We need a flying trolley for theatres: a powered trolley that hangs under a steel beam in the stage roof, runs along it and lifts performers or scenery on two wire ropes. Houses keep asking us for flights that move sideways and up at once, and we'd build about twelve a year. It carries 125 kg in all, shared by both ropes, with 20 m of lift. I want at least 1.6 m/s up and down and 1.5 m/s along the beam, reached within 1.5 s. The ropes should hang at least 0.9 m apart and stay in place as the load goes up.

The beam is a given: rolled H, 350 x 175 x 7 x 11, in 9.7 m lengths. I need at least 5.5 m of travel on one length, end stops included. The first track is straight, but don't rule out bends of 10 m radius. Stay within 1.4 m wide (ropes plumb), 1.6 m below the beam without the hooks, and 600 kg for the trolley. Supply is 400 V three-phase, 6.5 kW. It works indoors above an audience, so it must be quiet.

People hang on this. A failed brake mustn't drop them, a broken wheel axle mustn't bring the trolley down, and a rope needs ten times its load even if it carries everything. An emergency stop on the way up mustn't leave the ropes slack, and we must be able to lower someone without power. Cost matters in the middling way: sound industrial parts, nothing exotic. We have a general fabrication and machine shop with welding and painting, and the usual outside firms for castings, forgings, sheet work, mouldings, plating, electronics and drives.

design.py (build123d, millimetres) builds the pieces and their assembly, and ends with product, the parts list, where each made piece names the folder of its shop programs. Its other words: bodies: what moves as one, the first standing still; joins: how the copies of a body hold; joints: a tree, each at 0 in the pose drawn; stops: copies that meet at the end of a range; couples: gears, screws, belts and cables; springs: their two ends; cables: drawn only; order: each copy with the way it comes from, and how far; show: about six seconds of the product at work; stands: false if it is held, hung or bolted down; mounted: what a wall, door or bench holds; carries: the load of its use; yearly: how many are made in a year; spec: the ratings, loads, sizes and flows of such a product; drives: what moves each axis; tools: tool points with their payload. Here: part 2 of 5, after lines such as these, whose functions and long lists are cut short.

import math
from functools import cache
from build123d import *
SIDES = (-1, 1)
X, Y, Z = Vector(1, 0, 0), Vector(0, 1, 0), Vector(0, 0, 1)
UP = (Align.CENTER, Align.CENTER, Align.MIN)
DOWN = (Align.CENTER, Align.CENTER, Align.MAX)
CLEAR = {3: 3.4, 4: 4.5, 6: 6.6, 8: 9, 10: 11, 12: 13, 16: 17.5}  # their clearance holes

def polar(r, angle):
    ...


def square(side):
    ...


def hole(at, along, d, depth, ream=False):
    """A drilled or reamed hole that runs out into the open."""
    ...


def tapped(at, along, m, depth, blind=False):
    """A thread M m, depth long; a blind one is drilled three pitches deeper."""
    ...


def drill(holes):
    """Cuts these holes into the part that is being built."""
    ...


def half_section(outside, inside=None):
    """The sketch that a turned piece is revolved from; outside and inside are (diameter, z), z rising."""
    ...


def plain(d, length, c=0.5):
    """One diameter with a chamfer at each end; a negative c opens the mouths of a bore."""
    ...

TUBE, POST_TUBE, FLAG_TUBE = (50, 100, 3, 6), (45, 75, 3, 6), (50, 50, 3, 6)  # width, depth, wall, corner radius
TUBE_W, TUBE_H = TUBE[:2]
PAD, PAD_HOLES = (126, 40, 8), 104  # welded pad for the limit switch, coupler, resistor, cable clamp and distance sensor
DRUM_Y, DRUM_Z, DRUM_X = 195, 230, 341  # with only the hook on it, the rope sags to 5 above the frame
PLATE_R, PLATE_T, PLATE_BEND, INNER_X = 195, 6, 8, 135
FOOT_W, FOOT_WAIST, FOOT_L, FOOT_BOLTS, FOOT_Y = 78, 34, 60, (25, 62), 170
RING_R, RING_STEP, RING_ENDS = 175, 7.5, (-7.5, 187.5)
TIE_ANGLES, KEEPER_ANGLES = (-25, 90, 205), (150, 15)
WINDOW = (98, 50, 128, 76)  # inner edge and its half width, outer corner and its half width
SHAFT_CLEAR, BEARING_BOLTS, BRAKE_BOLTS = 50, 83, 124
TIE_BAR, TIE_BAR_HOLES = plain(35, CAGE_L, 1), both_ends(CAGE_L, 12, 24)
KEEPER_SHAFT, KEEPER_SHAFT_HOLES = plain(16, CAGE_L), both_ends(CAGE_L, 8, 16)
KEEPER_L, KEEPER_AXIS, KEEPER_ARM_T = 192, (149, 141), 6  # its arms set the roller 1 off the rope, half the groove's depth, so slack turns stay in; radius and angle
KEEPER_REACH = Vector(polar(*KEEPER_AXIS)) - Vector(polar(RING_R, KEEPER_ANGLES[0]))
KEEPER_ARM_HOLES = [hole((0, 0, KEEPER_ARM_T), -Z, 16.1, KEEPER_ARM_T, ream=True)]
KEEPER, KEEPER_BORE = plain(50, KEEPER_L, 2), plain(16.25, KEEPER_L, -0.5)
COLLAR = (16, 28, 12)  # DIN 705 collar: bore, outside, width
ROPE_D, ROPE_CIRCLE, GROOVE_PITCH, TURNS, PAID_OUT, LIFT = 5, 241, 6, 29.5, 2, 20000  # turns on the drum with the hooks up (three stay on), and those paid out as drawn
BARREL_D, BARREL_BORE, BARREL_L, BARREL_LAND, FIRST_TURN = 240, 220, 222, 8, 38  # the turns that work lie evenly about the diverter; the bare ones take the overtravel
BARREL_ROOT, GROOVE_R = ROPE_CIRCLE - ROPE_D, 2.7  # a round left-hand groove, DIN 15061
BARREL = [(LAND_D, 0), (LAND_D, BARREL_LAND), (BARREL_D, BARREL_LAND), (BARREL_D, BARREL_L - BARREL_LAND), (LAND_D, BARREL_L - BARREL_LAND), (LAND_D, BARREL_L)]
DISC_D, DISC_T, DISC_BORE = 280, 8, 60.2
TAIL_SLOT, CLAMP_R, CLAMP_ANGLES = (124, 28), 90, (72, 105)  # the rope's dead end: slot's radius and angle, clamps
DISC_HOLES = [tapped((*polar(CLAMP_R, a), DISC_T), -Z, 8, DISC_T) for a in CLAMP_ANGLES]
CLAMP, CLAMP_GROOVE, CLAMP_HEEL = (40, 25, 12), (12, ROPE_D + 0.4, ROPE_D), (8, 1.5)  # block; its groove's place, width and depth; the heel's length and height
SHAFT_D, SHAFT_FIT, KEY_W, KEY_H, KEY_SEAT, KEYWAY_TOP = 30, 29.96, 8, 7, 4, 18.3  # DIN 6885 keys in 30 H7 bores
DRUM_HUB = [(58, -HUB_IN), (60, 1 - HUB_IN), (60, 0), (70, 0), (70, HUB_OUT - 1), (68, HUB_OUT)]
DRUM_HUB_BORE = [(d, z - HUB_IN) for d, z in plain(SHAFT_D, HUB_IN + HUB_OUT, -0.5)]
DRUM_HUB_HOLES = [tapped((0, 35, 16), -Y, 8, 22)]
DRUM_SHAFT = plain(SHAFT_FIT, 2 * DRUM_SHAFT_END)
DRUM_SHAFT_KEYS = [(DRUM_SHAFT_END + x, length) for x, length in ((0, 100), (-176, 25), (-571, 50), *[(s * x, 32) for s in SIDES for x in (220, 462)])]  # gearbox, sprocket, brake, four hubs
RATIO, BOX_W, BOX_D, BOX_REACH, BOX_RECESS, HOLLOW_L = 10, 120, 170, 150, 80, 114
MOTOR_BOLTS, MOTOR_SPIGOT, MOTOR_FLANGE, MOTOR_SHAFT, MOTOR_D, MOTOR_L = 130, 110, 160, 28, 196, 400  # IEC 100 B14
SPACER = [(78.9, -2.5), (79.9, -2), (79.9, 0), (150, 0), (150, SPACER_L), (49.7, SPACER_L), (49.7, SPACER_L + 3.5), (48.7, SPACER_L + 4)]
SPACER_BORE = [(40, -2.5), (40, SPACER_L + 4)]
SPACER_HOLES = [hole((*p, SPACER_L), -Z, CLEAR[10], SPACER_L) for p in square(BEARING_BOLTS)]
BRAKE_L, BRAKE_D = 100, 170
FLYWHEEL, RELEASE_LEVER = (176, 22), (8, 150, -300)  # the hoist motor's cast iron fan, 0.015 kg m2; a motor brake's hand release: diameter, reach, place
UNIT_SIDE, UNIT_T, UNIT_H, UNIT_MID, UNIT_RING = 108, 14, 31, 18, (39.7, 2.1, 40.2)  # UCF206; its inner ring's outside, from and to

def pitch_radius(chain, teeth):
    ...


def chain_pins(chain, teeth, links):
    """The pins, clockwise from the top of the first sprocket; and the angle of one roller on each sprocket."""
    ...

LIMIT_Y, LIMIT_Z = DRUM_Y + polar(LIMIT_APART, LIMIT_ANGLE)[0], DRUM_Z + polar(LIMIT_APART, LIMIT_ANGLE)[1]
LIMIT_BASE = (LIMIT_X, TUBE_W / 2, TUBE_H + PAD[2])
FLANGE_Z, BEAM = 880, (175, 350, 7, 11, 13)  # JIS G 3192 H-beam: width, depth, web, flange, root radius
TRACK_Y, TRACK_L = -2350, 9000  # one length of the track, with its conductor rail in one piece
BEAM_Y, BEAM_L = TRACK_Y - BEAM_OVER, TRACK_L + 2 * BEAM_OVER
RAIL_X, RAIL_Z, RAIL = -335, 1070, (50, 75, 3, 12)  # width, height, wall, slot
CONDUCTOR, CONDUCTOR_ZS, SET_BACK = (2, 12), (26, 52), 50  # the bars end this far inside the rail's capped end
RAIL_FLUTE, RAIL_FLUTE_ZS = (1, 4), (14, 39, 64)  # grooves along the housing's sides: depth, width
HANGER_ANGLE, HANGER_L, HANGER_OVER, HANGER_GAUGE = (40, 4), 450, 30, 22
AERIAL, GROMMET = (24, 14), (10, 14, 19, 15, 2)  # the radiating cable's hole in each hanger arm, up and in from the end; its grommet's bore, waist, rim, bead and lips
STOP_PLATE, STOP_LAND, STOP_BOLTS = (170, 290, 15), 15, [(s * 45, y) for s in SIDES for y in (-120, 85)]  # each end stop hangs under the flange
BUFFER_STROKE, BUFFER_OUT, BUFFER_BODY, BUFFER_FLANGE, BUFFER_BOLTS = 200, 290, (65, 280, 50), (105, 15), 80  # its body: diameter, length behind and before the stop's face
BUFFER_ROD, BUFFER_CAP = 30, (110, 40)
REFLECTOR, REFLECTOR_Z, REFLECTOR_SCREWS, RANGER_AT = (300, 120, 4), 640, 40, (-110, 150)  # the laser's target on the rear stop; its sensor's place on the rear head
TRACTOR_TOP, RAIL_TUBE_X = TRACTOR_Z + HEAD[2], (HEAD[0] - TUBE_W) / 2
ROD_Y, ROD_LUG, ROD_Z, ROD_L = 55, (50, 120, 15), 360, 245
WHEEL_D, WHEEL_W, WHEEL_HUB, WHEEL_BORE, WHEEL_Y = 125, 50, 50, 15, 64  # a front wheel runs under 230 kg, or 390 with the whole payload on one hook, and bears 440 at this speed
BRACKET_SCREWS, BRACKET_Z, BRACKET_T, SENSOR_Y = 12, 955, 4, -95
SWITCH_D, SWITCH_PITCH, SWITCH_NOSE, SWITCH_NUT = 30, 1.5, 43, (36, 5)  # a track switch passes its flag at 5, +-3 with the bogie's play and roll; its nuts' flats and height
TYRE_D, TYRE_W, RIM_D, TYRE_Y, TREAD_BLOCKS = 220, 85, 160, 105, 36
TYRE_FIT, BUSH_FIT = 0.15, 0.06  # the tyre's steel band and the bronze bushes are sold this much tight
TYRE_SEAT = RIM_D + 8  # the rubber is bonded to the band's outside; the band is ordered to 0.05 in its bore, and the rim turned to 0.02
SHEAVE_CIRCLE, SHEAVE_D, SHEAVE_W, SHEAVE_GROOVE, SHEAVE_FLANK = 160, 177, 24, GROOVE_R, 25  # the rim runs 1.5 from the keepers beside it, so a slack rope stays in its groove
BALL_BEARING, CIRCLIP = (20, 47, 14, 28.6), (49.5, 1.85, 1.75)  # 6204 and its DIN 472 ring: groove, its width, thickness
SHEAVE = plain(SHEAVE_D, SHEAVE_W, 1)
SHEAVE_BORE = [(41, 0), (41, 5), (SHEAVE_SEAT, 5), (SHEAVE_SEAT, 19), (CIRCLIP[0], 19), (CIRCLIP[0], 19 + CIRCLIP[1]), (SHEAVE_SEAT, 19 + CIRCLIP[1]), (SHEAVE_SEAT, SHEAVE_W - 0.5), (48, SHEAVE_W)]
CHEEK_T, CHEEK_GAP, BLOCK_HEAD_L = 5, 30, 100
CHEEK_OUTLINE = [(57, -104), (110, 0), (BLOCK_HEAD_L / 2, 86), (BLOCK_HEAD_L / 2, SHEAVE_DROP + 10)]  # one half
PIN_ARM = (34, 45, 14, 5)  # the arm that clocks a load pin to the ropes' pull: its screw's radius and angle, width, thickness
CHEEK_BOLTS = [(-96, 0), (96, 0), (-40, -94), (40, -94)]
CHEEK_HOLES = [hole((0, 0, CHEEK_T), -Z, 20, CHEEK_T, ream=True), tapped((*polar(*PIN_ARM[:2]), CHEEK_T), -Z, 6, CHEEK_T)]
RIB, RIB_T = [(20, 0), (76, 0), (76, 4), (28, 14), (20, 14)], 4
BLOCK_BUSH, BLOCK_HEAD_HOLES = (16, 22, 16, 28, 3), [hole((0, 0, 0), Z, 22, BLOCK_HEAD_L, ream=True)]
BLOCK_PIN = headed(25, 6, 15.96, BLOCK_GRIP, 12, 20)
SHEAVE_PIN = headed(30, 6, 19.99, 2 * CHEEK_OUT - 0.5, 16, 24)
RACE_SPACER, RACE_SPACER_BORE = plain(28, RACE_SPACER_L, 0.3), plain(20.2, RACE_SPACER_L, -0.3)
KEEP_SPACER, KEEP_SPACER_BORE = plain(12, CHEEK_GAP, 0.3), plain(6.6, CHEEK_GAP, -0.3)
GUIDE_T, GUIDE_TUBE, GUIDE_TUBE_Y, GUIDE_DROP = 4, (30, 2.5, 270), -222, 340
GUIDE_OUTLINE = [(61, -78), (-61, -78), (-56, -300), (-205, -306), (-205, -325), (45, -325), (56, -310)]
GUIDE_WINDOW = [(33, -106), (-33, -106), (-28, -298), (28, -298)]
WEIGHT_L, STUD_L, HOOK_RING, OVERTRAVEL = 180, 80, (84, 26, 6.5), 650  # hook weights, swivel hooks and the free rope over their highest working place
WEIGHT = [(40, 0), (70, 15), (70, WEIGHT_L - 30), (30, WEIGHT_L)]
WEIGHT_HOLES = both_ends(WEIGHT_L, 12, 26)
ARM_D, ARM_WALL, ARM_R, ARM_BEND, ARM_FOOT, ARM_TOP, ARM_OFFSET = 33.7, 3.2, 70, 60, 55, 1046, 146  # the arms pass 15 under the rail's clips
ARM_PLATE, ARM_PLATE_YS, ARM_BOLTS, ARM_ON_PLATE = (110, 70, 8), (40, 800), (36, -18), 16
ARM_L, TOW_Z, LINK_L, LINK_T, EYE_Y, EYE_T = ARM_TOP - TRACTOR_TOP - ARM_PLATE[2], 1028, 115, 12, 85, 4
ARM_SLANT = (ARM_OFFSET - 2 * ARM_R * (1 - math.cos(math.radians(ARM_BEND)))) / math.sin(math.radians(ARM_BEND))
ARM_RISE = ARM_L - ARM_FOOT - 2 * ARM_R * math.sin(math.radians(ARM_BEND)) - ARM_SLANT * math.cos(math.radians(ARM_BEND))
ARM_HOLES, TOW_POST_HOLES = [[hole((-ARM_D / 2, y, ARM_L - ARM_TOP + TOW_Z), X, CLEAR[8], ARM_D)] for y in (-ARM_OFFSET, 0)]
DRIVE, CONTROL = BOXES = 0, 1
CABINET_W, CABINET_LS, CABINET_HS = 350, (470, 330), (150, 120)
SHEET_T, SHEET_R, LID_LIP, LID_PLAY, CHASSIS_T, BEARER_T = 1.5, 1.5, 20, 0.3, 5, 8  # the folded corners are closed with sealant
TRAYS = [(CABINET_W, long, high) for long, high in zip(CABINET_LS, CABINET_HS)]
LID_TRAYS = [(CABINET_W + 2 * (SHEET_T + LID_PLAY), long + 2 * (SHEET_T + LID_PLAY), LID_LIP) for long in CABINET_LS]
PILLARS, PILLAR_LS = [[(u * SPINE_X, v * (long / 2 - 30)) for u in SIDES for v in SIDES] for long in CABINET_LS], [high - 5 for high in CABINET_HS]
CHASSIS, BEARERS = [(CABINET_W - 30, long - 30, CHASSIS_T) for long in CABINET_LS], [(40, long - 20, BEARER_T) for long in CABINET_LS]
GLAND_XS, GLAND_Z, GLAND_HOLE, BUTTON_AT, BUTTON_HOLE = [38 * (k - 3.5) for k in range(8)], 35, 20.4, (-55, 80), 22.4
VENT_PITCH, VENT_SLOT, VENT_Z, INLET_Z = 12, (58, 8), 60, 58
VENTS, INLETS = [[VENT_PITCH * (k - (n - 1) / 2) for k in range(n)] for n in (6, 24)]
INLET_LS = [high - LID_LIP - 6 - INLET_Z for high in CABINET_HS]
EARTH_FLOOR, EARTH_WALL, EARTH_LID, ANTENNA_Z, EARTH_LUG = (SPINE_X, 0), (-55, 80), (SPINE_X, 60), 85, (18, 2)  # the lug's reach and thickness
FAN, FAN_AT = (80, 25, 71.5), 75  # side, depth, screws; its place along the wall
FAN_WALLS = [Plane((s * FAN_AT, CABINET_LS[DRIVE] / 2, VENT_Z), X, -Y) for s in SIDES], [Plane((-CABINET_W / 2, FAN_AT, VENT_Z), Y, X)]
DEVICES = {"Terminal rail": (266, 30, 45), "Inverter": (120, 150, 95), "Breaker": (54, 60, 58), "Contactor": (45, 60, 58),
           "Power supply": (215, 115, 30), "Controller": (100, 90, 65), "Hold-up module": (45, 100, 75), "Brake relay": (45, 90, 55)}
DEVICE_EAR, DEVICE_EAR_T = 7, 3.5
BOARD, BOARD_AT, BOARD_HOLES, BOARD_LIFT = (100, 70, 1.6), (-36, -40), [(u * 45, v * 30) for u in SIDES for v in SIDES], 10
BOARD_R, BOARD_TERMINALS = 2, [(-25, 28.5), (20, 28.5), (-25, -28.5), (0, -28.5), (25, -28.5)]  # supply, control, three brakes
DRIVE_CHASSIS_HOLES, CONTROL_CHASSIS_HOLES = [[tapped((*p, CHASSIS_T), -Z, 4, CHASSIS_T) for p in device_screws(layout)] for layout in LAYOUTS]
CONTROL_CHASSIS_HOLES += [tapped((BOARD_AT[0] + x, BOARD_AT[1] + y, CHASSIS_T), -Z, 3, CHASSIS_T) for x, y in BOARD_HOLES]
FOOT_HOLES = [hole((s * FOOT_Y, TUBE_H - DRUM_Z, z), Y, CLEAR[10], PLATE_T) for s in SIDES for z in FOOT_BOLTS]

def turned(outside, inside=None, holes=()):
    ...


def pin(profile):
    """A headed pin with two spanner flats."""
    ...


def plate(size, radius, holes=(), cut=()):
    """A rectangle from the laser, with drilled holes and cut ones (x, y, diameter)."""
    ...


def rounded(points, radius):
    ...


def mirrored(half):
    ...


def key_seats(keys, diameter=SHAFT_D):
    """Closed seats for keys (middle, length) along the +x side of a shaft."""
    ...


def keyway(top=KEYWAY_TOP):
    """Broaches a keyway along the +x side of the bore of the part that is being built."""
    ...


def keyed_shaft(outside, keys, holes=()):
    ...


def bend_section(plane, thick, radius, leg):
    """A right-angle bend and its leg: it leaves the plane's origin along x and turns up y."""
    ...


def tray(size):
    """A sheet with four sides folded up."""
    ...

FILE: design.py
# ---- Made pieces: winch ----
def winch_plate_outline(bottom):
    """The upright part of a side plate, from its round top about the drum's axis down to bottom."""
    near, narrow, far, wide = WINDOW
    with BuildSketch() as window:
        with BuildLine():
            Polyline((far, wide), (near, narrow), (near, -narrow), (far, -wide))
            ThreePointArc((far, -wide), (math.hypot(far, wide), 0), (far, wide))
        make_face()
        fillet(window.vertices(), 6)
    ring = [RING_ENDS[0] + k * RING_STEP for k in range(round((RING_ENDS[1] - RING_ENDS[0]) / RING_STEP) + 1)]
    with BuildSketch() as outline:
        with BuildLine():
            Polyline((PLATE_R, 0), (PLATE_R, bottom), (-PLATE_R, bottom), (-PLATE_R, 0))
            ThreePointArc((-PLATE_R, 0), (0, PLATE_R), (PLATE_R, 0))
        make_face()
        Circle(SHAFT_CLEAR / 2, mode=Mode.SUBTRACT)
        with PolarLocations(0, 3, angular_range=270):
            add(window.sketch, mode=Mode.SUBTRACT)
        for spots, m in ((square(BEARING_BOLTS), 10), (square(BRAKE_BOLTS), 8), ([polar(RING_R, a) for a in TIE_ANGLES], 12), ([polar(RING_R, a) for a in ring if a not in TIE_ANGLES], 8)):
            with Locations(spots):
                Circle(CLEAR[m] / 2, mode=Mode.SUBTRACT)
    return outline.sketch


def make_winch_plate():
    under = TUBE_H - DRUM_Z
    bottom = under + PLATE_T + PLATE_BEND
    with BuildPart() as side:
        extrude(winch_plate_outline(bottom), amount=PLATE_T)
        extrude(bend_section(Plane((0, bottom, 0), -Y, -X), PLATE_T, PLATE_BEND, FOOT_W), amount=PLATE_R, both=True)
        with Locations((0, under, FOOT_WAIST)):
            Box(2 * (PLATE_R - FOOT_L), 4 * PLATE_T, FOOT_W, align=UP, mode=Mode.SUBTRACT)  # room for the rope's dead end
        drill(FOOT_HOLES)
    return side.part


def make_tie_bar():
    return turned(TIE_BAR, holes=TIE_BAR_HOLES)


def make_keeper_shaft():
    return turned(KEEPER_SHAFT, holes=KEEPER_SHAFT_HOLES)


def make_keeper_roller():
    return turned(KEEPER, KEEPER_BORE)


def make_keeper_arm():
    with BuildPart() as arm:
        with BuildSketch():
            SlotCenterPoint(KEEPER_REACH / -2, (0, 0), 28)
            with Locations(-KEEPER_REACH):
                Circle(CLEAR[8] / 2, mode=Mode.SUBTRACT)
        extrude(amount=KEEPER_ARM_T)
        drill(KEEPER_ARM_HOLES)
    return arm.part


def make_gearbox_spacer():
    return turned(SPACER, SPACER_BORE, SPACER_HOLES)


def make_drum_shaft():
    return keyed_shaft(DRUM_SHAFT, DRUM_SHAFT_KEYS)


def wound(section, start, turns):
    """A section, drawn about the rope's centre, swept along the left-hand helix from +x at height start."""
    with BuildPart() as coil:
        with BuildLine():
            path = Helix(GROOVE_PITCH, GROOVE_PITCH * turns, ROPE_CIRCLE / 2, center=(0, 0, start), lefthand=True)
        with BuildSketch(Plane.XZ):
            with Locations((ROPE_CIRCLE / 2, start)):
                add(section)
        sweep(path=path, is_frenet=True)
    return coil.part


def make_barrel():
    with BuildSketch() as section:
        with Locations((GROOVE_R - ROPE_D / 2, 0)):
            Circle(GROOVE_R)
    groove = wound(section.sketch, FIRST_TURN % GROOVE_PITCH, 1)
    with BuildPart() as barrel:
        revolve(half_section(BARREL, [(BARREL_BORE, 0), (BARREL_BORE, BARREL_L)]), Axis.Z)
        for k in range(BARREL_L // GROOVE_PITCH - 1):
            with Locations((0, 0, k * GROOVE_PITCH)):
                add(groove, mode=Mode.SUBTRACT)
    return barrel.part


def make_drum_flange():
    with BuildPart() as flange:
        with BuildSketch():
            Circle(DISC_D / 2)
            Circle(DISC_BORE / 2, mode=Mode.SUBTRACT)
            with PolarLocations(TAIL_SLOT[0], 1, TAIL_SLOT[1]):
                SlotOverall(44, 12, rotation=90, mode=Mode.SUBTRACT)
            with PolarLocations(CLAMP_R, 1, -90):
                Circle(4, mode=Mode.SUBTRACT)  # vent
        extrude(amount=DISC_T)
        drill(DISC_HOLES)
    return flange.part


def make_drum_hub():
    with BuildPart() as hub:
        revolve(half_section(DRUM_HUB, DRUM_HUB_BORE), Axis.Z)
        keyway()
        drill(DRUM_HUB_HOLES)
    return hub.part


def make_rope_clamp():
    with BuildPart() as clamp:
        Box(*CLAMP, align=UP)
        with Locations((CLAMP_GROOVE[0], 0, 0)):
            Box(CLAMP_GROOVE[1], CLAMP[1], CLAMP_GROOVE[2], align=UP, mode=Mode.SUBTRACT)
        with Locations((CLAMP_HEEL[0], 0, 0)):
            Box(*CLAMP[:2], CLAMP_HEEL[1], align=UP, mode=Mode.SUBTRACT)
        drill([hole((0, 0, 0), Z, CLEAR[8], CLAMP[2])])
    return clamp.part


# ---- Made pieces: blocks and hooks ----
def make_cheek():
    with BuildPart() as cheek:
        with BuildSketch():
            add(rounded(mirrored(CHEEK_OUTLINE), 5))
            with Locations(CHEEK_BOLTS):
                Circle(CLEAR[6] / 2, mode=Mode.SUBTRACT)
        extrude(amount=CHEEK_T)
        drill(CHEEK_HOLES)
    return cheek.part


def make_cheek_rib():
    with BuildPart() as rib:
        with BuildSketch():
            Polygon(*RIB, align=None)
        extrude(amount=RIB_T)
    return rib.part


def make_block_head():
    with BuildPart() as head:
        Box(CHEEK_GAP, CHEEK_GAP, BLOCK_HEAD_L, align=UP)
        drill(BLOCK_HEAD_HOLES)
    return head.part


def make_block_pin():
    return pin(BLOCK_PIN)


def make_sheave_pin():
    return pin(SHEAVE_PIN)


def make_sheave():
    centre = Vector((SHEAVE_CIRCLE - ROPE_D) / 2 + SHEAVE_GROOVE, SHEAVE_W / 2)
    lips = [centre + Vector(polar(SHEAVE_GROOVE, s * (90 + SHEAVE_FLANK))) for s in SIDES]
    mouths = [lip + Vector(polar(12, s * SHEAVE_FLANK)) for lip, s in zip(lips, SIDES)]
    with BuildPart() as sheave:
        revolve(half_section(SHEAVE, SHEAVE_BORE), Axis.Z)
        with BuildSketch(Plane.XZ):
            with BuildLine():
                ThreePointArc(lips[0], centre - X * SHEAVE_GROOVE, lips[1])
                Polyline(lips[1], mouths[1], mouths[0], lips[0])
            make_face()
        revolve(axis=Axis.Z, mode=Mode.SUBTRACT)
    return sheave.part


def make_race_spacer():
    return turned(RACE_SPACER, RACE_SPACER_BORE)


def make_rope_keeper():
    return turned(KEEP_SPACER, KEEP_SPACER_BORE)


def make_guide_plate():
    with BuildPart() as guide:
        with BuildSketch():
            add(rounded(GUIDE_OUTLINE, 8))
            add(rounded(GUIDE_WINDOW, 8), mode=Mode.SUBTRACT)
            with Locations(CHEEK_BOLTS[2:]):
                Circle(CLEAR[6] / 2, mode=Mode.SUBTRACT)
        extrude(amount=GUIDE_T)
    return guide.part


def round_tube(d, wall, length, holes=()):
    with BuildPart() as tube:
        Cylinder(d / 2, length, align=UP)
        Cylinder(d / 2 - wall, length, align=UP, mode=Mode.SUBTRACT)
        drill(holes)
    return tube.part


def make_guide_tube():
    return round_tube(*GUIDE_TUBE)


def make_hook_weight():
    return turned(WEIGHT, holes=WEIGHT_HOLES)


# ---- Made pieces: tow arms and cabinets ----
def make_tow_arm():
    with BuildPart() as arm:
        with BuildLine(Plane.YZ) as path:
            foot = Line((0, 0), (0, ARM_FOOT))
            knee = JernArc(foot @ 1, foot % 1, ARM_R, ARM_BEND)
            slant = Line(knee @ 1, knee @ 1 + (knee % 1) * ARM_SLANT)
            elbow = JernArc(slant @ 1, slant % 1, ARM_R, -ARM_BEND)
            Line(elbow @ 1, elbow @ 1 + (elbow % 1) * ARM_RISE)
        with BuildSketch():
            Circle(ARM_D / 2)
            Circle(ARM_D / 2 - ARM_WALL, mode=Mode.SUBTRACT)
        sweep(path=path.line)
        drill(ARM_HOLES)
    return arm.part


def make_tow_post():
    return round_tube(ARM_D, ARM_WALL, ARM_L, TOW_POST_HOLES)


def make_clamp_plate():
    return plate(ARM_PLATE, 4, cut=[(s * ARM_BOLTS[0], ARM_BOLTS[1], CLEAR[10]) for s in SIDES])


def cabinet_tray(box, holes=()):
    front = -CABINET_LS[box] / 2
    with BuildPart() as folded:
        add(tray(TRAYS[box]))
        drill([hole((*p, 0), Z, CLEAR[6], SHEET_T) for p in (*PILLARS[box], EARTH_FLOOR)])
        drill([hole((CABINET_W / 2, *EARTH_WALL), -X, CLEAR[6], SHEET_T), hole((-CABINET_W / 2, *BUTTON_AT), X, BUTTON_HOLE, SHEET_T), *holes])
        drill([hole((x, front, GLAND_Z), Y, GLAND_HOLE, SHEET_T) for x in GLAND_XS])
        with BuildSketch(Plane((0, front, INLET_Z + INLET_LS[box] / 2), X, Y)):
            with Locations([(x, 0) for x in INLETS]):
                SlotOverall(INLET_LS[box], VENT_SLOT[1], rotation=90)
        extrude(amount=SHEET_T, mode=Mode.SUBTRACT)
        with BuildSketch(*FAN_WALLS[box]):
            with Locations([(x, 0) for x in VENTS]):
                SlotOverall(*VENT_SLOT, rotation=90)
            with Locations(square(FAN[2])):
                Circle(CLEAR[4] / 2)
        extrude(amount=SHEET_T, mode=Mode.SUBTRACT)
    return folded.part


def make_drive_cabinet():
    return cabinet_tray(DRIVE)


def make_control_cabinet():
    return cabinet_tray(CONTROL, [hole((0, CABINET_LS[CONTROL] / 2, ANTENNA_Z), -Y, CLEAR[6], SHEET_T)])


def lid_tray(box):
    with BuildPart() as lid:
        add(tray(LID_TRAYS[box]))
        drill([hole((*p, 0), Z, CLEAR[6], SHEET_T) for p in (*PILLARS[box], EARTH_LID)])
    return lid.part


def make_drive_lid():
    return lid_tray(DRIVE)


def make_control_lid():
    return lid_tray(CONTROL)


def make_drive_chassis():
    return plate(CHASSIS[DRIVE], 4, DRIVE_CHASSIS_HOLES, [(*p, CLEAR[6]) for p in (*PILLARS[DRIVE], EARTH_FLOOR)])


def make_control_chassis():
    return plate(CHASSIS[CONTROL], 4, CONTROL_CHASSIS_HOLES, [(*p, CLEAR[6]) for p in (*PILLARS[CONTROL], EARTH_FLOOR)])


def make_brake_board():
    return plate(BOARD, BOARD_R, cut=[(*p, 3.2) for p in BOARD_HOLES])


# ---- Bought pieces: fasteners and bearings ----
HEXAGON = {6: (10, 4, 5.2, 7), 8: (13, 5.3, 6.8, 9.2), 10: (16, 6.4, 8.4, 11.4), 12: (18, 7.5, 10.8, 14.4), 16: (24, 10, 14.8, 19.6)}  # flats; height of head, nut, lock nut
SOCKET = {3: (5.5, 2.5), 4: (7, 3), 6: (10, 5), 8: (13, 6), 12: (18, 10)}  # head, key
WASHER = {12: (13, 24, 2.5), 16: (17, 30, 3)}


def hexagon(flats, z0, z1):
    """Adds a hexagon with chamfered corners to the part that is being built."""
    c = 0.06 * flats
    with BuildPart(mode=Mode.PRIVATE) as head:
        with BuildSketch(Plane.XY.offset(z0)):
            RegularPolygon(flats / 2, 6, major_radius=False)
        extrude(amount=z1 - z0)
        revolve(half_section([(flats + 0.02, z0), (1.16 * flats, z0 + c), (1.16 * flats, z1 - c), (flats + 0.02, z1)]), Axis.Z, mode=Mode.INTERSECT)
    add(head.part)


def shank(m, length):
    revolve(half_section([(m - 1.2, -length), (m, 0.6 - length), (m, 0)]), Axis.Z)


def key_socket(key, top, depth):
    with BuildSketch(Plane.XY.offset(top), mode=Mode.PRIVATE) as socket:
        RegularPolygon(key / 2, 6, major_radius=False)
    extrude(socket.sketch, amount=-depth, mode=Mode.SUBTRACT)


def make_bolt(m, length):
    with BuildPart() as bolt:
        hexagon(HEXAGON[m][0], 0, HEXAGON[m][1])
        shank(m, length)
    return bolt.part


def make_cap_screw(m, length):
    with BuildPart() as screw:
        revolve(half_section([(SOCKET[m][0], 0), (SOCKET[m][0], 0.9 * m), (SOCKET[m][0] - 0.18 * m, m)]), Axis.Z)
        shank(m, length)
        key_socket(SOCKET[m][1], m, 0.55 * m)
    return screw.part


def make_set_screw(m, length):
    with BuildPart() as screw:
        shank(m, length)
        key_socket(m / 2, 0, 0.39 * length if length < 12 else 4.7)
    return screw.part


def make_nut(m, lock=True):
    flats, _, high, over = HEXAGON[m]
    with BuildPart() as nut:
        hexagon(flats, 0, high)
        if lock:
            revolve(half_section([(0.94 * flats, high), (0.8 * flats, over)]), Axis.Z)
        Cylinder(m / 2, over, align=UP, mode=Mode.SUBTRACT)
    return nut.part


def make_ring(bore, outside, length):
    return round_tube(outside, (outside - bore) / 2, length)


def make_flanged_bush(bore, outside, length, flange, thick):
    return turned([(outside - 1, thick - length), (outside + BUSH_FIT, thick - length + 0.5), (outside + BUSH_FIT, 0), (flange, 0), (flange, thick)], [(bore, thick - length), (bore, thick)])


def make_key(length):
    with BuildPart() as key:
        with BuildSketch():
            SlotOverall(length, KEY_W)
        extrude(amount=KEY_H)
    return key.part


def make_threaded_rod():
    with BuildPart() as rod:
        shank(16, ROD_L)
    return rod.part


def make_circlip():
    with BuildPart() as clip:
        with BuildSketch():
            Circle(CIRCLIP[0] / 2 - 0.02)
            with Locations((1, 0)):
                Circle(CIRCLIP[0] / 2 - 3.6, mode=Mode.SUBTRACT)
            with Locations((CIRCLIP[0] / 2, 0)):
                Rectangle(16, 10, mode=Mode.SUBTRACT)
        extrude(amount=CIRCLIP[2])
    return clip.part


def make_collar():
    with BuildPart() as collar:
        revolve(half_section(plain(*COLLAR[1:]), plain(COLLAR[0], COLLAR[2], -0.3)), Axis.Z)
        drill([tapped((COLLAR[1] / 2, 0, COLLAR[2] / 2), -X, 6, 8)])
    return collar.part


def make_bearing_housing():
    with BuildPart() as housing:
        with BuildSketch():
            RectangleRounded(UNIT_SIDE, UNIT_SIDE, (UNIT_SIDE - BEARING_BOLTS) / 2)
            with Locations(square(BEARING_BOLTS)):
                Circle(6, mode=Mode.SUBTRACT)
        extrude(amount=UNIT_T)
        revolve(half_section([(79, UNIT_T), (74, UNIT_H)]), Axis.Z)
        with Locations(Plane((0, 0, 23), z_dir=X)):
            Cylinder(3.5, 46, align=UP)  # grease nipple
        revolve(half_section([(90, 0), (90, 8), (UNIT_RING[0] + 0.1, 8), (UNIT_RING[0] + 0.1, 27), (56, 27), (56, UNIT_H)]), Axis.Z, mode=Mode.SUBTRACT)
    return housing.part


def make_bearing_insert():
    with BuildPart() as ring:
        revolve(half_section([(UNIT_RING[0], z) for z in UNIT_RING[1:]], [(SHAFT_D, z) for z in UNIT_RING[1:]]), Axis.Z)
        drill([tapped((UNIT_RING[0] / 2, 0, UNIT_RING[2] - 4.5), -X, 6, 6)])
    return ring.part


# Carrying wheel and thrust bearing, to their data sheets
WHEEL_SEAT = 35  # bearings' outside diameter
WHEEL_WIDE = 11  # width of one bearing
WHEEL_BOSS = 45  # hub diameter
WHEEL_RIM = 105  # diameter under the tread
WHEEL_WALL = 5.6  # thickness of web and rim; the ribs are 0.8 of it
WHEEL_RIBS = 6  # ribs a side


def make_wheel_centre():
    inside = WHEEL_RIM / 2 - WHEEL_WALL
    with BuildPart() as centre:
        with Locations((0, 0, WHEEL_HUB / 2)):
            Cylinder(WHEEL_RIM / 2, WHEEL_W)
            Cylinder(inside, WHEEL_W, mode=Mode.SUBTRACT)
            Cylinder(inside + 0.1, WHEEL_WALL)  # web
            with PolarLocations((inside + WHEEL_BOSS / 2) / 2, WHEEL_RIBS):
                Box(inside - WHEEL_BOSS / 2 + 2, WHEEL_WALL * 0.8, WHEEL_W * 0.7)
            Cylinder(WHEEL_BOSS / 2, WHEEL_HUB - 1)
            Cylinder(WHEEL_SEAT / 2 - 2, WHEEL_HUB, mode=Mode.SUBTRACT)
        with Locations((0, 0, (0.5 + WHEEL_WIDE) / 2), (0, 0, WHEEL_HUB - (0.5 + WHEEL_WIDE) / 2)):
            Cylinder(WHEEL_SEAT / 2, WHEEL_WIDE + 0.5, mode=Mode.SUBTRACT)  # bearing seats
    return centre.part


def make_wheel_tread():
    with BuildPart() as tread:
        with Locations((0, 0, WHEEL_HUB / 2)):
            Cylinder(WHEEL_D / 2, WHEEL_W)
            fillet(tread.edges(), 3)
            Cylinder(WHEEL_RIM / 2, WHEEL_W, mode=Mode.SUBTRACT)
    return tread.part


def make_wheel_bearings():
    with BuildPart() as bearings:
        with Locations((0, 0, WHEEL_HUB / 2)):
            Cylinder(WHEEL_BORE / 2 + 2.5, WHEEL_HUB)  # inner rings and the spacer tube between them
        with Locations((0, 0, 0.5 + WHEEL_WIDE / 2), (0, 0, WHEEL_HUB - 0.5 - WHEEL_WIDE / 2)):
            Cylinder(WHEEL_SEAT / 2, WHEEL_WIDE - 0.6)
            Cylinder(WHEEL_SEAT / 2 - 2.5, WHEEL_WIDE, mode=Mode.SUBTRACT)
            Cylinder(WHEEL_SEAT / 2 - 2.4, WHEEL_WIDE - 2)  # shields, set back between the rings
            Cylinder(WHEEL_BORE / 2 + 2.5, WHEEL_WIDE)
        with Locations((0, 0, WHEEL_HUB / 2)):
            Cylinder(WHEEL_BORE / 2, WHEEL_HUB, mode=Mode.SUBTRACT)
    return bearings.part


THRUST_BORE = 30  # bore of the shaft washer
THRUST_OD = 52  # outside diameter of the housing washer
THRUST_H = 16  # height
THRUST_HB = 32  # bore of the housing washer, clear of the shaft
THRUST_R = 0.6  # smallest corner radius of the washers
THRUST_BALL = 8.731  # ball diameter
THRUST_N = 13  # balls


def thrust_helper(bore, outside):
    with BuildPart() as washer:
        Cylinder(outside / 2, (THRUST_H - 0.55 * THRUST_BALL) / 2, align=(Align.CENTER, Align.CENTER, Align.MIN))
        Cylinder(bore / 2, THRUST_H, mode=Mode.SUBTRACT)
        fillet(washer.edges().filter_by(GeomType.CIRCLE).group_by(Axis.Z)[0], THRUST_R)
        with Locations((0, 0, THRUST_H / 2 + 0.02 * THRUST_BALL - 0.02)):
            Torus((THRUST_BORE + THRUST_OD) / 4, 0.52 * THRUST_BALL, mode=Mode.SUBTRACT)  # the groove that the balls run in
    return washer.part


def make_thrust_housing_washer():
    return thrust_helper(THRUST_HB, THRUST_OD)


def make_thrust_balls():
    with BuildPart() as balls:
        Cylinder((THRUST_BORE + THRUST_OD) / 4 + 0.58 * THRUST_BALL, 0.35 * THRUST_BALL)  # the cage
        Cylinder((THRUST_BORE + THRUST_OD) / 4 - 0.58 * THRUST_BALL, THRUST_H, mode=Mode.SUBTRACT)
        with PolarLocations((THRUST_BORE + THRUST_OD) / 4, THRUST_N):
            Sphere(THRUST_BALL / 2)
    return Pos(0, 0, THRUST_H / 2) * balls.part


def make_thrust_shaft_washer():
    return Location((0, 0, THRUST_H), (180, 0, 0)) * thrust_helper(THRUST_BORE, THRUST_OD - 0.2)


def make_roller(d, tread, hub):
    side = (hub - tread) / 2
    with BuildPart() as wheel:
        revolve(half_section([(d - 4, side), (d, side + 2), (d, hub - side - 2), (d - 4, hub - side)], [(32, side), (32, side + 1), (20.1, side + 1), (20.1, hub - side - 1), (32, hub - side - 1), (32, hub - side)]), Axis.Z)
    return wheel.part


def make_tyre_band():
    with BuildPart() as band:
        Cylinder(TYRE_SEAT / 2, TYRE_W)
        Cylinder((RIM_D - TYRE_FIT) / 2, TYRE_W, mode=Mode.SUBTRACT)
    return band.part


def make_tyre():
    w = TYRE_W / 2
    with BuildPart() as tyre:
        with BuildSketch(Plane.XZ) as section:
            Polygon((TYRE_SEAT / 2, -w), (TYRE_D / 2, -w), (TYRE_D / 2, w), (TYRE_SEAT / 2, w), align=None)
            fillet(section.vertices().group_by(Axis.X)[-1], 16)
            with Locations([(TYRE_D / 2, z) for z in (-20, -7, 7, 20)]):
                Rectangle(8, 3, mode=Mode.SUBTRACT)  # the tread's grooves
        revolve(axis=Axis.Z)
        with PolarLocations(TYRE_D / 2, TREAD_BLOCKS):
            with Locations((-2, 0, w - 6), (-2, 0, 6 - w)):
                Box(20, 5, 16, mode=Mode.SUBTRACT)  # shoulder blocks
    return tyre.part


# ---- Bought pieces: drives ----
def make_sprocket(chain, teeth, bore, hub, length):
    r, seat, t = pitch_radius(chain, teeth), chain["roller"] / 2 + 0.1, chain["tooth"]
    tip = r + 0.3 * chain["roller"]
    with BuildPart() as sprocket:
        with BuildSketch(Plane.XY.offset(-t / 2)):
            Circle(tip)
            with PolarLocations(r, teeth):
                Circle(seat, mode=Mode.SUBTRACT)
                Polygon((-0.34 * seat, -0.94 * seat), (seat, -1.43 * seat), (seat, 1.43 * seat), (-0.34 * seat, 0.94 * seat), align=None, mode=Mode.SUBTRACT)
        extrude(amount=t)
        revolve(half_section([(hub, t / 2), (hub, length - t / 2)]), Axis.Z)
        Cylinder(bore / 2, 3 * length, mode=Mode.SUBTRACT)
        if bore == SHAFT_D:
            keyway()
        drill([tapped((0, hub / 2, length - 10), -Y, 6, (hub - bore) / 2 + 1)])
    return sprocket.part


def make_chain(chain, teeth, links):
    pins = chain_pins(chain, teeth, links)[0]
    with BuildPart() as loop:
        with BuildSketch(Plane.XY.offset(chain["inner"] / 2), Plane.XY.offset(-chain["over"] / 2)):
            with Locations(pins):
                Circle(chain["high"] / 2)
            with Locations([Location((p + q) / 2, (0, 0, math.degrees(math.atan2(q.Y - p.Y, q.X - p.X)))) for p, q in zip(pins, pins[1:] + pins[:1])]):
                Rectangle(chain["pitch"], 0.7 * chain["high"])
        extrude(amount=(chain["over"] - chain["inner"]) / 2)
        with Locations(pins):
            Cylinder(chain["roller"] / 2, chain["inner"])
    return loop.part


MOTOR_SCREWS = [polar(MOTOR_BOLTS / 2, 45 + 90 * k) for k in range(4)]
BOX_TAPS = [tapped((*p, s * BOX_W / 2), -Z * s, 10, 20) for p in square(BEARING_BOLTS) for s in SIDES]
MOTOR_TAPS = [tapped((*p, 0), -Z, 8, 15) for p in MOTOR_SCREWS]
TERMINAL_BOX, MOTOR_GLANDS = (105, 150, -145), (-25, 25)  # width, top, rear face; glands for the power and the brake


def make_gearbox_case():
    """The output runs along z, the input comes from +y."""
    with BuildPart() as case:
        revolve(half_section([(d, z - BOX_W / 2) for d, z in plain(BOX_D, BOX_W, 8)]), Axis.Z)
        with BuildSketch():
            Polygon((0, 60), (44, 60), (44, BOX_REACH - 15), (MOTOR_FLANGE / 2, BOX_REACH - 15), (MOTOR_FLANGE / 2, BOX_REACH), (0, BOX_REACH), align=None)
        revolve(axis=Axis.Y)
        with Locations((-BOX_D / 2, 0, 0)):
            Box(12, 16, 16)  # filler plug
        Cylinder(BOX_D / 2 - 8, BOX_W - 44, mode=Mode.SUBTRACT)
        Cylinder(22.55, BOX_W, mode=Mode.SUBTRACT)
        drill([hole((0, 0, s * BOX_W / 2), -Z * s, BOX_RECESS, 3) for s in SIDES] + BOX_TAPS)
        drill([hole(Y * BOX_REACH, -Y, 42.1, 85), hole(Y * (BOX_REACH - 39.95), -Y, 62.1, 18.1), hole(Y * BOX_REACH, -Y, MOTOR_SPIGOT + 0.04, 4)] + [hole((u, BOX_REACH, v), -Y, CLEAR[8], 15) for u, v in MOTOR_SCREWS])
    return case.part


def make_gearbox_output():
    h = HOLLOW_L / 2
    with BuildPart() as output:
        revolve(half_section([(45, -h), (45, 18), (90, 18), (96, 12), (144, 12), (144, 28), (60, 28), (60, 37.9), (45, 37.9), (45, h)], [(SHAFT_D, -h), (SHAFT_D, h)]), Axis.Z)
        keyway()
    return output.part

def make_gearbox_input():
    """Along z, from the motor's flange toward the crown wheel."""
    with BuildPart() as pinion:
        revolve(half_section([(42, 4.5), (42, 40), (62, 40), (62, 58), (42, 58), (42, 68), (23, 68), (23, 100)]), Axis.Z)
        Cylinder(MOTOR_SHAFT / 2, 62, align=UP, mode=Mode.SUBTRACT)
        Box(MOTOR_SHAFT / 2 + 3.3, KEY_W, 62, align=(Align.MIN, Align.CENTER, Align.MIN), mode=Mode.SUBTRACT)
    return pinion.part


def make_motor_housing():
    """The shaft points to +z, the terminal box to +y."""
    wide, top, rear = TERMINAL_BOX
    with BuildPart() as housing:
        revolve(half_section([(170, -265), (170, -25), (MOTOR_FLANGE, -15), (MOTOR_FLANGE, 0), (MOTOR_SPIGOT, 0), (MOTOR_SPIGOT, 3.5)]), Axis.Z)
        with PolarLocations(MOTOR_D / 2 - 8, 32):
            with Locations((0, 0, -135)):
                Box(16, 3, 200)  # cooling fins
        with BuildSketch(Plane.XZ.offset(-top)):
            with Locations((0, rear + wide / 2)):
                RectangleRounded(wide, wide, 10)
        extrude(amount=top - 70)
        with Locations([(x, top - 25, rear) for x in MOTOR_GLANDS]):
            Cylinder(12, 20, align=DOWN)
        revolve(half_section([(31, -265), (31, -262), (62, -262), (62, -246), (150, -246), (150, -24), (62, -24), (62, -8), (31, -8), (31, 3.5)]), Axis.Z, mode=Mode.SUBTRACT)
        drill(MOTOR_TAPS)
    return housing.part


def make_motor_stator():
    return turned([(135, -235), (135, -200), (150, -200), (150, -70), (135, -70), (135, -35)], [(102, -235), (102, -200), (95, -200), (95, -70), (102, -70), (102, -35)])


def make_motor_rotor(flywheel=False):
    with BuildPart() as rotor:
        revolve(half_section([(10, -392), (10, -350), (25, -350), (25, -262), (30, -262), (30, -246), (36, -246), (36, -200), (94.4, -200), (94.4, -70), (36, -70), (36, -24), (30, -24), (30, 0), (MOTOR_SHAFT, 0), (MOTOR_SHAFT, 59), (MOTOR_SHAFT - 2, 60)]), Axis.Z)
        with Locations((0, 0, -275)):
            Cylinder(57, 9.9, align=UP)  # brake disc
        with Locations((0, 0, -348)):
            if flywheel:
                Cylinder(FLYWHEEL[0] / 2, FLYWHEEL[1], align=UP)
                with PolarLocations(60, 7):
                    Box(50, 3, 18, align=DOWN)  # fan
            else:
                Cylinder(40, 4, align=UP)
                with PolarLocations(50, 7):
                    Box(70, 3, 22, align=UP)  # fan
        extrude(key_seats([(32, 50)], MOTOR_SHAFT), amount=KEY_SEAT + 1, mode=Mode.SUBTRACT)
    return rotor.part


def make_motor_brake():
    with BuildPart() as brake:
        revolve(half_section([(148, -320), (148, -275.1)], [(45, -320), (45, -275.1)]), Axis.Z)
        with PolarLocations(66, 3, 90):
            with Locations((0, 0, -275.1)):
                Cylinder(5.5, 10.1, align=UP)
        with Locations(Plane((RELEASE_LEVER[1], 0, RELEASE_LEVER[2]), z_dir=-X)):
            Cylinder(RELEASE_LEVER[0] / 2, RELEASE_LEVER[1] - 70, align=UP)
            Cylinder(RELEASE_LEVER[0], 25, align=UP)
    return brake.part


def make_motor_encoder():
    with BuildPart() as encoder:
        revolve(half_section([(16, -MOTOR_L - 15), (16, 2 - MOTOR_L), (58, 2 - MOTOR_L), (58, -355)]), Axis.Z)
        drill([hole((0, 0, -355), -Z, 10.1, 38)])
    return encoder.part


def make_motor_cowl():
    with BuildPart() as cowl:
        revolve(half_section([(MOTOR_D - 30, -MOTOR_L), (MOTOR_D, 15 - MOTOR_L), (MOTOR_D, -235)], [(16.2, -MOTOR_L), (16.2, 2 - MOTOR_L), (MOTOR_D - 32, 2 - MOTOR_L), (MOTOR_D - 3, 16 - MOTOR_L), (MOTOR_D - 3, -235)]), Axis.Z)
        with PolarLocations(56, 16):
            with Locations((0, 0, -MOTOR_L)):
                Box(40, 8, 6, mode=Mode.SUBTRACT)  # air inlet
        drill([hole((MOTOR_D / 2, 0, RELEASE_LEVER[2]), -X, 3 * RELEASE_LEVER[0], 5)])
    return cowl.part


def make_drum_brake_body():
    with BuildPart() as brake:
        for z, thick, bore in ((18, 8, 50), (37, 6, 50), (54, 8, 50), (BRAKE_L - 6, 6, 50)):  # flange, middle plate, armature, cover
            with BuildSketch(Plane.XY.offset(z)):
                Circle(BRAKE_D / 2)
                with Locations(square(BRAKE_BOLTS)):
                    Circle(13)
                Circle(bore / 2, mode=Mode.SUBTRACT)
            extrude(amount=thick)
        revolve(half_section([(154, 62), (154, BRAKE_L - 6)], [(50, 62), (50, BRAKE_L - 6)]), Axis.Z)  # coil
        with Locations(square(BRAKE_BOLTS)):
            Cylinder(8, BRAKE_L, align=UP)
        with Locations(Plane((0, 0, 78), z_dir=-Y).offset(70)):
            Cylinder(8, 25, align=UP)  # cable outlet
        with Locations(Plane((0, 0, 78), z_dir=-X).offset(70)):
            Cylinder(7, 50, align=UP)  # takes the hand release's lever
        drill([hole((*p, 0), Z, CLEAR[8], BRAKE_L) for p in square(BRAKE_BOLTS)])
    return brake.part


def make_drum_brake_rotor():
    with BuildPart() as rotor:
        revolve(half_section([(46, 4), (46, 26.1), (154, 26.1), (154, 36.9), (46, 36.9), (46, 43.1), (154, 43.1), (154, 53.9), (46, 53.9), (46, 58)], [(SHAFT_D, 4), (SHAFT_D, 58)]), Axis.Z)
        keyway()
    return rotor.part


LIMIT_BOX, LIMIT_LID, LIMIT_SHAFT_L = (82, 80, 112), 45, 140
LIMIT_AXIS = (LIMIT_Y - LIMIT_BASE[1], LIMIT_Z - LIMIT_BASE[2])


def pad_foot(slot=0):
    """Adds the foot by which a unit is screwed to a pad."""
    with BuildSketch(mode=Mode.PRIVATE) as foot:
        RectangleRounded(PAD[0] - 4, 24, 6)
        with Locations([(s * PAD_HOLES / 2, 0) for s in SIDES]):
            SlotOverall(CLEAR[6] + slot, CLEAR[6], rotation=90, mode=Mode.SUBTRACT) if slot else Circle(CLEAR[6] / 2, mode=Mode.SUBTRACT)
    extrude(foot.sketch, amount=5)


def make_limit_case():
    with BuildPart() as case:
        with BuildSketch():
            with Locations((0, 27)):
                RectangleRounded(*LIMIT_BOX[:2], 8)
        extrude(amount=LIMIT_BOX[2])
        pad_foot(slot=8)  # it slides to tighten its chain
        with Locations((0, 27, 75)):
            Box(LIMIT_BOX[0] + 4, LIMIT_BOX[1] + 4, 4)  # the case's parting rib
        with Locations(Plane((LIMIT_BOX[0] / 2, 20, 20), z_dir=X)):
            Cylinder(10, 18, align=UP)  # gland
        drill([hole((-LIMIT_BOX[0] / 2, *LIMIT_AXIS), X, 12.1, LIMIT_BOX[0] - 10)])
    return case.part


def make_limit_lid():
    with BuildPart() as lid:
        with BuildSketch(Plane.XY.offset(LIMIT_BOX[2])):
            with Locations((0, 27)):
                RectangleRounded(LIMIT_BOX[0] + 2, LIMIT_BOX[1] + 2, 9)
        extrude(amount=LIMIT_LID)
        fillet(lid.edges().group_by(Axis.Z)[-1], 4)
        with Locations((0, 27, LIMIT_BOX[2])):
            Box(LIMIT_BOX[0] - 8, LIMIT_BOX[1] - 8, LIMIT_LID - 4, align=UP, mode=Mode.SUBTRACT)
        with Locations((0, 27, LIMIT_BOX[2] + LIMIT_LID)):
            with GridLocations(LIMIT_BOX[0] - 18, LIMIT_BOX[1] - 18, 2, 2):
                Cylinder(3.5, 2, align=UP)  # screw heads
    return lid.part


def make_limit_shaft():
    return turned(plain(12, LIMIT_SHAFT_L))


def make_rope_coil():
    with BuildSketch() as rope:
        Circle(ROPE_D / 2 - 0.2)  # 0.2 inside the crowns of its strands
    return wound(rope.sketch, FIRST_TURN + PAID_OUT * GROOVE_PITCH, TURNS - PAID_OUT)


def make_load_pin():
    reach, _, wide, thick = PIN_ARM
    with BuildPart() as gauge:
        revolve(half_section([(12, -24), (12, -6)] + SHEAVE_PIN), Axis.Z)
        with BuildSketch():
            SlotCenterPoint((reach / 2, 0), (reach, 0), wide)
        extrude(amount=-thick)
        drill([hole((reach, 0, 0), -Z, CLEAR[6], thick)])
    return gauge.part


def make_rope_stud():
    with BuildPart() as stud:
        shank(12, 22)
        hexagon(17, 0, 12)
        revolve(half_section([(12.5, 12), (12.5, STUD_L - 6), (8, STUD_L)]), Axis.Z)
    return stud.part


def make_hook():
    with BuildPart() as hook:
        shank(12, 22)
        revolve(half_section([(30, 0), (30, 36), (20, 44), (14, 44), (14, 60)]), Axis.Z)  # the swivel
        with Locations(Plane((0, 0, HOOK_RING[0]), z_dir=X)):
            Torus(*HOOK_RING[1:])
    return hook.part


def make_flag_plug():
    side, _, wall, radius = FLAG_TUBE
    with BuildPart() as plug:
        with BuildSketch():
            RectangleRounded(side - 2 * wall + 0.2, side - 2 * wall + 0.2, radius)  # over the ribs
        extrude(amount=-12)
        with BuildSketch():
            RectangleRounded(side, side, radius)
        extrude(amount=4)
        Box(side - 4 * wall, side - 4 * wall, 12, align=DOWN, mode=Mode.SUBTRACT)
    return plug.part


def make_tube_plug(d, wall):
    ribs = d - 2 * wall + 0.1
    return turned([(ribs - 2, -12), (ribs, -10), (ribs, 0), (d, 0), (d, 2), (d - 6, 4)])


# ---- Bought pieces: track and electrics ----
FEED_L, END_CAP = 80, (4, 30)  # the rail's feed; its end cap's wall and length
STOP_PLATE_YS = (BEAM_Y + STOP_PLATE[1] / 2, BEAM_Y + BEAM_L - STOP_PLATE[1] / 2)
STOP_YS = [y - s * (STOP_PLATE[1] / 2 - STOP_LAND) for y, s in zip(STOP_PLATE_YS, SIDES)]


def make_beam():
    w, h, web, flange, root = BEAM
    with BuildPart() as beam:
        with BuildSketch(Plane.XZ) as section:
            Polygon(*mirrored([(w / 2, 0), (w / 2, flange), (web / 2, flange), (web / 2, h - flange), (w / 2, h - flange), (w / 2, h)]), align=None)
            fillet([v for v in section.vertices() if abs(v.X) < web], root)
        extrude(amount=-BEAM_L)
        drill([hole((u, y - BEAM_Y - s * v, 0), Z, CLEAR[12], flange) for y, s in zip(STOP_PLATE_YS, SIDES) for u, v in STOP_BOLTS])
    return beam.part


def rail_sleeve(grow, length, gap):
    """The conductor rail's outline grown by grow, open below by gap, along y."""
    w, h, wall, _ = RAIL
    with BuildPart() as sleeve:
        with BuildSketch(Plane.XZ):
            with Locations((0, h / 2)):
                RectangleRounded(w + 2 * grow, h + 2 * grow, 6 + grow)
                RectangleRounded(w - 2 * wall * (not grow), h - 2 * wall * (not grow), 6 - wall * (not grow), mode=Mode.SUBTRACT)
            Rectangle(gap, 20, mode=Mode.SUBTRACT)
        extrude(amount=length / 2, both=True)
    return sleeve.part


def make_rail():
    with BuildPart() as rail:
        add(rail_sleeve(0, TRACK_L, RAIL[3]))
        with Locations([(s * RAIL[0] / 2, 0, z) for s in SIDES for z in RAIL_FLUTE_ZS]):
            Box(2 * RAIL_FLUTE[0], TRACK_L, RAIL_FLUTE[1], mode=Mode.SUBTRACT)
    return rail.part


def make_conductor():
    with BuildPart() as bar:
        Box(CONDUCTOR[0], TRACK_L - SET_BACK, CONDUCTOR[1])
    return bar.part


def make_rail_joint():
    return rail_sleeve(5, 110, 30)


def make_rail_feed():
    """It slides over the rail's far end; the supply comes in by a gland."""
    with BuildPart() as feed:
        add(rail_sleeve(8, FEED_L, 30))
        with BuildSketch(Plane.XZ.offset(-FEED_L / 2)):
            with Locations((0, RAIL[1] / 2)):
                RectangleRounded(RAIL[0] + 16, RAIL[1] + 16, 14)
        extrude(amount=-FEED_L)
        with Locations(Plane((0, 1.5 * FEED_L, RAIL[1] / 2), z_dir=Y)):
            Cylinder(16, 30, align=UP)
    return feed.part


def make_rail_end_cap():
    """It shuts the rail's near end, once the collectors are in."""
    wall, length = END_CAP
    with BuildPart() as cap:
        add(rail_sleeve(wall, length, RAIL[3]))
        with BuildSketch(Plane.XZ.offset(length / 2)):
            with Locations((0, RAIL[1] / 2)):
                RectangleRounded(RAIL[0] + 2 * wall, RAIL[1] + 2 * wall, 6 + wall)
        extrude(amount=wall)
    return cap.part


HANGER_NUT_Z = FLANGE_Z + BEAM[1] - RAIL_Z


def make_rail_hanger():
    with BuildPart() as hanger:
        add(rail_sleeve(2, 25, 30))
        with Locations((0, 0, RAIL[1] + 1)):
            Cylinder(5, HANGER_NUT_Z + 20 - RAIL[1], align=UP)
        hexagon(16, HANGER_NUT_Z - 8, HANGER_NUT_Z)
        hexagon(16, RAIL[1] + 2, RAIL[1] + 10)
    return hanger.part


def make_buffer():
    """The flange's back lies at z = 0, and the plunger points up."""
    d, behind, before = BUFFER_BODY
    with BuildPart() as buffer:
        revolve(half_section([(v, z - behind) for v, z in plain(d, behind + before, 2)]), Axis.Z)
        with BuildSketch():
            RectangleRounded(BUFFER_FLANGE[0], BUFFER_FLANGE[0], 10)
        extrude(amount=BUFFER_FLANGE[1])
        drill([hole((*p, 0), Z, CLEAR[10], BUFFER_FLANGE[1]) for p in square(BUFFER_BOLTS)] + [hole((0, 0, before), -Z, BUFFER_ROD + 0.1, before + BUFFER_STROKE)])
    return buffer.part


def make_buffer_plunger():
    d, thick = BUFFER_CAP
    return turned([(BUFFER_ROD, 0), (BUFFER_ROD, BUFFER_OUT - thick), (d / 2, BUFFER_OUT - thick), (d, BUFFER_OUT - thick / 3), (d, BUFFER_OUT - 1), (d - 2, BUFFER_OUT)])


def make_reflector():
    return plate(REFLECTOR, 4, cut=[(s * REFLECTOR_SCREWS, 0, CLEAR[6]) for s in SIDES])


RANGER, RANGER_PLUG = (56, 50, 85), (15, 25, 25)  # the distance sensor's case; its plug's diameter, length and height


def make_distance_sensor():
    """It looks along +y."""
    with BuildPart() as sensor:
        with BuildSketch():
            RectangleRounded(*RANGER[:2], 5)
        extrude(amount=RANGER[2])
        pad_foot()
        with Locations(Plane((0, -RANGER[1] / 2, RANGER_PLUG[2]), z_dir=-Y)):
            Cylinder(RANGER_PLUG[0] / 2, RANGER_PLUG[1], align=UP)
        drill([hole((0, RANGER[1] / 2, REFLECTOR_Z - TRACTOR_TOP - PAD[2]), -Y, 32, 3)])  # lens
    return sensor.part


def make_collector():
    """The origin lies in the rail's slot."""
    with BuildPart() as collector:
        with BuildSketch(Plane.YZ):
            add(rounded([(-70, -18), (70, -18), (70, -42), (22, -80), (-22, -80), (-70, -42)], 5))
        extrude(amount=18, both=True)
        with Locations((0, 0, -18)):
            Box(RAIL[3] - 2, 90, 22, align=UP)
        with Locations((0, 0, RAIL[2] + 0.2)):
            Box(30, 160, 60, align=UP)  # carriage
        with Locations([(0, 0, z) for z in CONDUCTOR_ZS]):
            Box(RAIL[0] - 2 * (RAIL[2] + CONDUCTOR[0]), 40, 8)  # carbon brushes
        with Locations((0, 6 - EYE_Y, TOW_Z - RAIL_Z)):
            Box(EYE_T, 38, 24)
        with Locations((0, 0, -80)):
            Cylinder(11, 28, align=DOWN)  # gland
        hexagon(27, -88, -80)
        hexagon(24, -104, -92)
        drill([hole((s * 18, y, z), -X * s, 7, 3) for s in SIDES for y, z in ((-55, -30), (55, -30), (0, -66))])  # the sunk screws of its two shells
        drill([hole((-EYE_T / 2, -EYE_Y, TOW_Z - RAIL_Z), X, CLEAR[8], EYE_T)])
    return collector.part


def make_tow_link():
    """Two rod ends on a stud; the bolts clamp their balls."""
    with BuildPart() as link:
        with Locations((0, 0, LINK_T / 2)):
            Cylinder(4, LINK_L, rotation=(0, 90, 0))
            with GridLocations(LINK_L - 44, 0, 2, 1):
                Cylinder(5.5, 24, rotation=(0, 90, 0))
            with GridLocations(LINK_L, 0, 2, 1):
                Cylinder(12, 9)
                Cylinder(6.5, LINK_T)
                Cylinder(4.05, LINK_T, mode=Mode.SUBTRACT)
    return link.part


COUPLER_AXIS = Axis((0, 48, 44), X)  # it stands off the outer side of its foot
COUPLER_PINS = [(*polar(15, 90 * k), 8 if k == 3 else 6) for k in range(4)]  # IEC 60309, 32 A: three phases, and the thicker earth


def coupler_section(points):
    with BuildSketch(Plane(COUPLER_AXIS.position)) as section:
        Polygon(*points, align=None)
    return section.sketch


def make_coupler_socket():
    """The live half, on the collectors' leads: its sleeves lie deep in the nose, and its lid latches over the plug."""
    with BuildPart() as socket:
        revolve(coupler_section([(-5, 0), (-5, 28.5), (-45, 28.5), (-45, 32), (-75, 32), (-80, 35), (-110, 33), (-150, 25), (-150, 21), (-175, 19), (-175, 0)]), COUPLER_AXIS)
        with Locations(COUPLER_AXIS.position + Vector(-58, 0, 36)):
            Box(20, 30, 14)  # the lid's hinge
        with Locations(COUPLER_AXIS.position + Vector(-24, 0, 40)):
            Cylinder(31, 6)  # lid
        with Locations(Plane(COUPLER_AXIS.position + X * -164, z_dir=X)):
            with PolarLocations(21, 10):
                Box(5, 4, 22, mode=Mode.SUBTRACT)  # the gland nut's grip
        drill([hole(COUPLER_AXIS.position + Vector(-5, y, z), -X, d + 0.1, 40) for y, z, d in COUPLER_PINS])
    return socket.part


def make_coupler_plug():
    """The inlet on the frame: its pins stand in a shroud, and are dead once the socket is pulled."""
    with BuildPart() as plug:
        pad_foot()
        with Locations((0, 18, 0)):
            Box(60, 60, 44, align=UP)
        revolve(coupler_section([(-45, 0), (-45, 36), (10, 36), (40, 28), (40, 16), (75, 14), (75, 0)]), COUPLER_AXIS)
        drill([hole(COUPLER_AXIS.position + X * -45, X, 57.5, 40)])
        for y, z, d in COUPLER_PINS:
            with Locations(Plane(COUPLER_AXIS.position + Vector(-5, y, z), z_dir=-X)):
                Cylinder(d / 2, 36, align=UP)
    return plug.part


def make_resistor():
    with BuildPart() as resistor:
        pad_foot()
        with Locations((0, 0, 5)):
            Box(80, 50, 70, align=UP)
        with Locations((0, 0, 40)):
            with GridLocations(10, 0, 8, 1):
                Box(3, 76, 70)
    return resistor.part


CLAMPED, CLAMP_HIGH = ((-25, 7), (0, 7), (25, 11)), 20  # the cradle's three cables: place, diameter


def make_cable_clamp():
    with BuildPart() as clamp:
        pad_foot()
        Box(80, 24, CLAMP_HIGH + 12, align=UP)
        drill([hole((x, -12, CLAMP_HIGH), Y, d, 24) for x, d in CLAMPED])
    return clamp.part


def make_grommet():
    bore, waist, rim, bead, lip = GROMMET
    wall = HANGER_ANGLE[1]
    return turned([(waist - 1, -lip), (bead, 0), (waist, 0), (waist, wall), (rim, wall), (rim, wall + lip)], [(bore, -lip), (bore, wall + lip)])


FAN_TAPS = [tapped((*p, 0), Z, 4, 12) for p in square(FAN[2])]


def make_fan():
    with BuildPart() as fan:
        with BuildSketch():
            RectangleRounded(FAN[0], FAN[0], 4)
            Circle(FAN[0] / 2 - 2, mode=Mode.SUBTRACT)
            Circle(16)
        extrude(amount=FAN[1])
        with PolarLocations(27, 4, 45):
            Box(26, 3, 3, align=UP)  # struts
        with PolarLocations(26, 7):
            with Locations((0, 0, 14)):
                Box(22, 1.5, 19, rotation=(40, 0, 0))  # blades
        drill(FAN_TAPS)
    return fan.part


def make_track_switch():
    """A threaded barrel with the nut on the outer side of the bracket; it looks along -z."""
    with BuildPart() as switch:
        revolve(half_section([(SWITCH_D, -SWITCH_NOSE), (SWITCH_D, 22), (10, 22), (10, 36)]), Axis.Z)
        hexagon(SWITCH_NUT[0], BRACKET_T, BRACKET_T + SWITCH_NUT[1])
    return switch.part


def make_panel_nut(bore, flats, thick):
    with BuildPart() as nut:
        hexagon(flats, 0, thick)
        Cylinder(bore / 2, thick, align=UP, mode=Mode.SUBTRACT)
    return nut.part


def make_gland():
    with BuildPart() as gland:
        hexagon(24, 0, 6)
        revolve(half_section([(20, -10), (20, 10), (24, 10), (24, 22), (17, 28)]), Axis.Z)
        Cylinder(6.5, 60, mode=Mode.SUBTRACT)
    return gland.part


def make_panel_switch(head, handle):
    with BuildPart() as switch:
        revolve(half_section([(20, -45), (20, -14), (22, -14), (22, 0), (30, 0), (30, 12), (head, 14), (head, 24), (head - 12, 30)]), Axis.Z)
        if handle:
            with Locations((0, 0, 30)):
                Box(head, 8, 14, align=UP)
    return switch.part


def make_earth_lug():
    """A ring terminal on its toothed washer; the crimp barrel points along +x."""
    reach, thick = EARTH_LUG
    with BuildPart() as lug:
        Cylinder(6, thick, align=UP)
        Box(reach, 5, thick, align=(Align.MIN, Align.CENTER, Align.MIN))
        with Locations((reach, 0, 0)):
            Box(8, 5, 2 * thick, align=(Align.MAX, Align.CENTER, Align.MIN))
        Cylinder(3.2, thick, align=UP, mode=Mode.SUBTRACT)
    return lug.part


SMA = (6.35, 25.4 / 36)  # the antenna's 1/4-36 thread


def make_antenna():
    return turned([(SMA[0], -10), (SMA[0], 0), (11, 0), (11, 12), (9, 14), (8, 48), (5, 50)])


def make_standoff(m, flats, length, stud):
    with BuildPart() as pillar:
        with BuildSketch():
            RegularPolygon(flats / 2, 6, major_radius=False)
        extrude(amount=length)
        shank(m, stud)
        drill([tapped((0, 0, length), -Z, m, 2.5 * m)])
    return pillar.part


def make_device(name):
    """A switchgear unit with a screw lug at each end, a row of terminals, and slots for air if it is tall."""
    w, deep, high = DEVICES[name]
    with BuildPart() as device:
        Box(w, deep, high, align=UP)
        with BuildSketch():
            RectangleRounded(w + 2 * DEVICE_EAR + 10, 18, 3)
            with Locations([(s * (w / 2 + DEVICE_EAR), 0) for s in SIDES]):
                Circle(CLEAR[4] / 2, mode=Mode.SUBTRACT)
        extrude(amount=DEVICE_EAR_T)
        with Locations((0, 7 - deep / 2, high)):
            with GridLocations(12, 0, w // 12, 1):
                Box(6, 6, 4, mode=Mode.SUBTRACT)
        if high > 80:
            with Locations((0, 0, 22)):
                with GridLocations(8, 0, w // 8 - 2, 1):
                    Box(5, deep, 28, mode=Mode.SUBTRACT)
    return device.part


# ---- Where the copies stand ----
def at(x, y, z, axis=Z, across=None):
    """A place whose z lies along axis and whose x lies along across."""
    return Location(Plane(origin=(x, y, z), x_dir=across, z_dir=axis))


def along_x(x, y, z):
    return at(x, y, z, X, Y)


def along_y(x, y, z):
    return at(x, y, z, Y, -X)


def facing(s, x, y=0, z=0):
    """On the side s of the track, x from its middle, looking outward, with y up."""
    return at(s * x, y, z, X * s, Y * s)


def keyed(x, axle, way):
    """On an axle (y, z, angle of its key), looking along way."""
    return at(x, axle[0], axle[1], X * way, Vector(0, *polar(1, axle[2])))


def on(frames, *places):
    return [frame * place for frame in frames for place in places]


def lifted(spots, z, way=1):
    return [at(*p, z, Z * way, X) for p in spots]


def key_at(z, diameter=SHAFT_D):
    return at(diameter / 2 - KEY_SEAT, 0, z, X, Z)


def grub_at(z, tip, length, way=Y):
    return at(*(way * (tip + length) + Z * z), way)


CORNERS = [(s, t) for s in SIDES for t in SIDES]
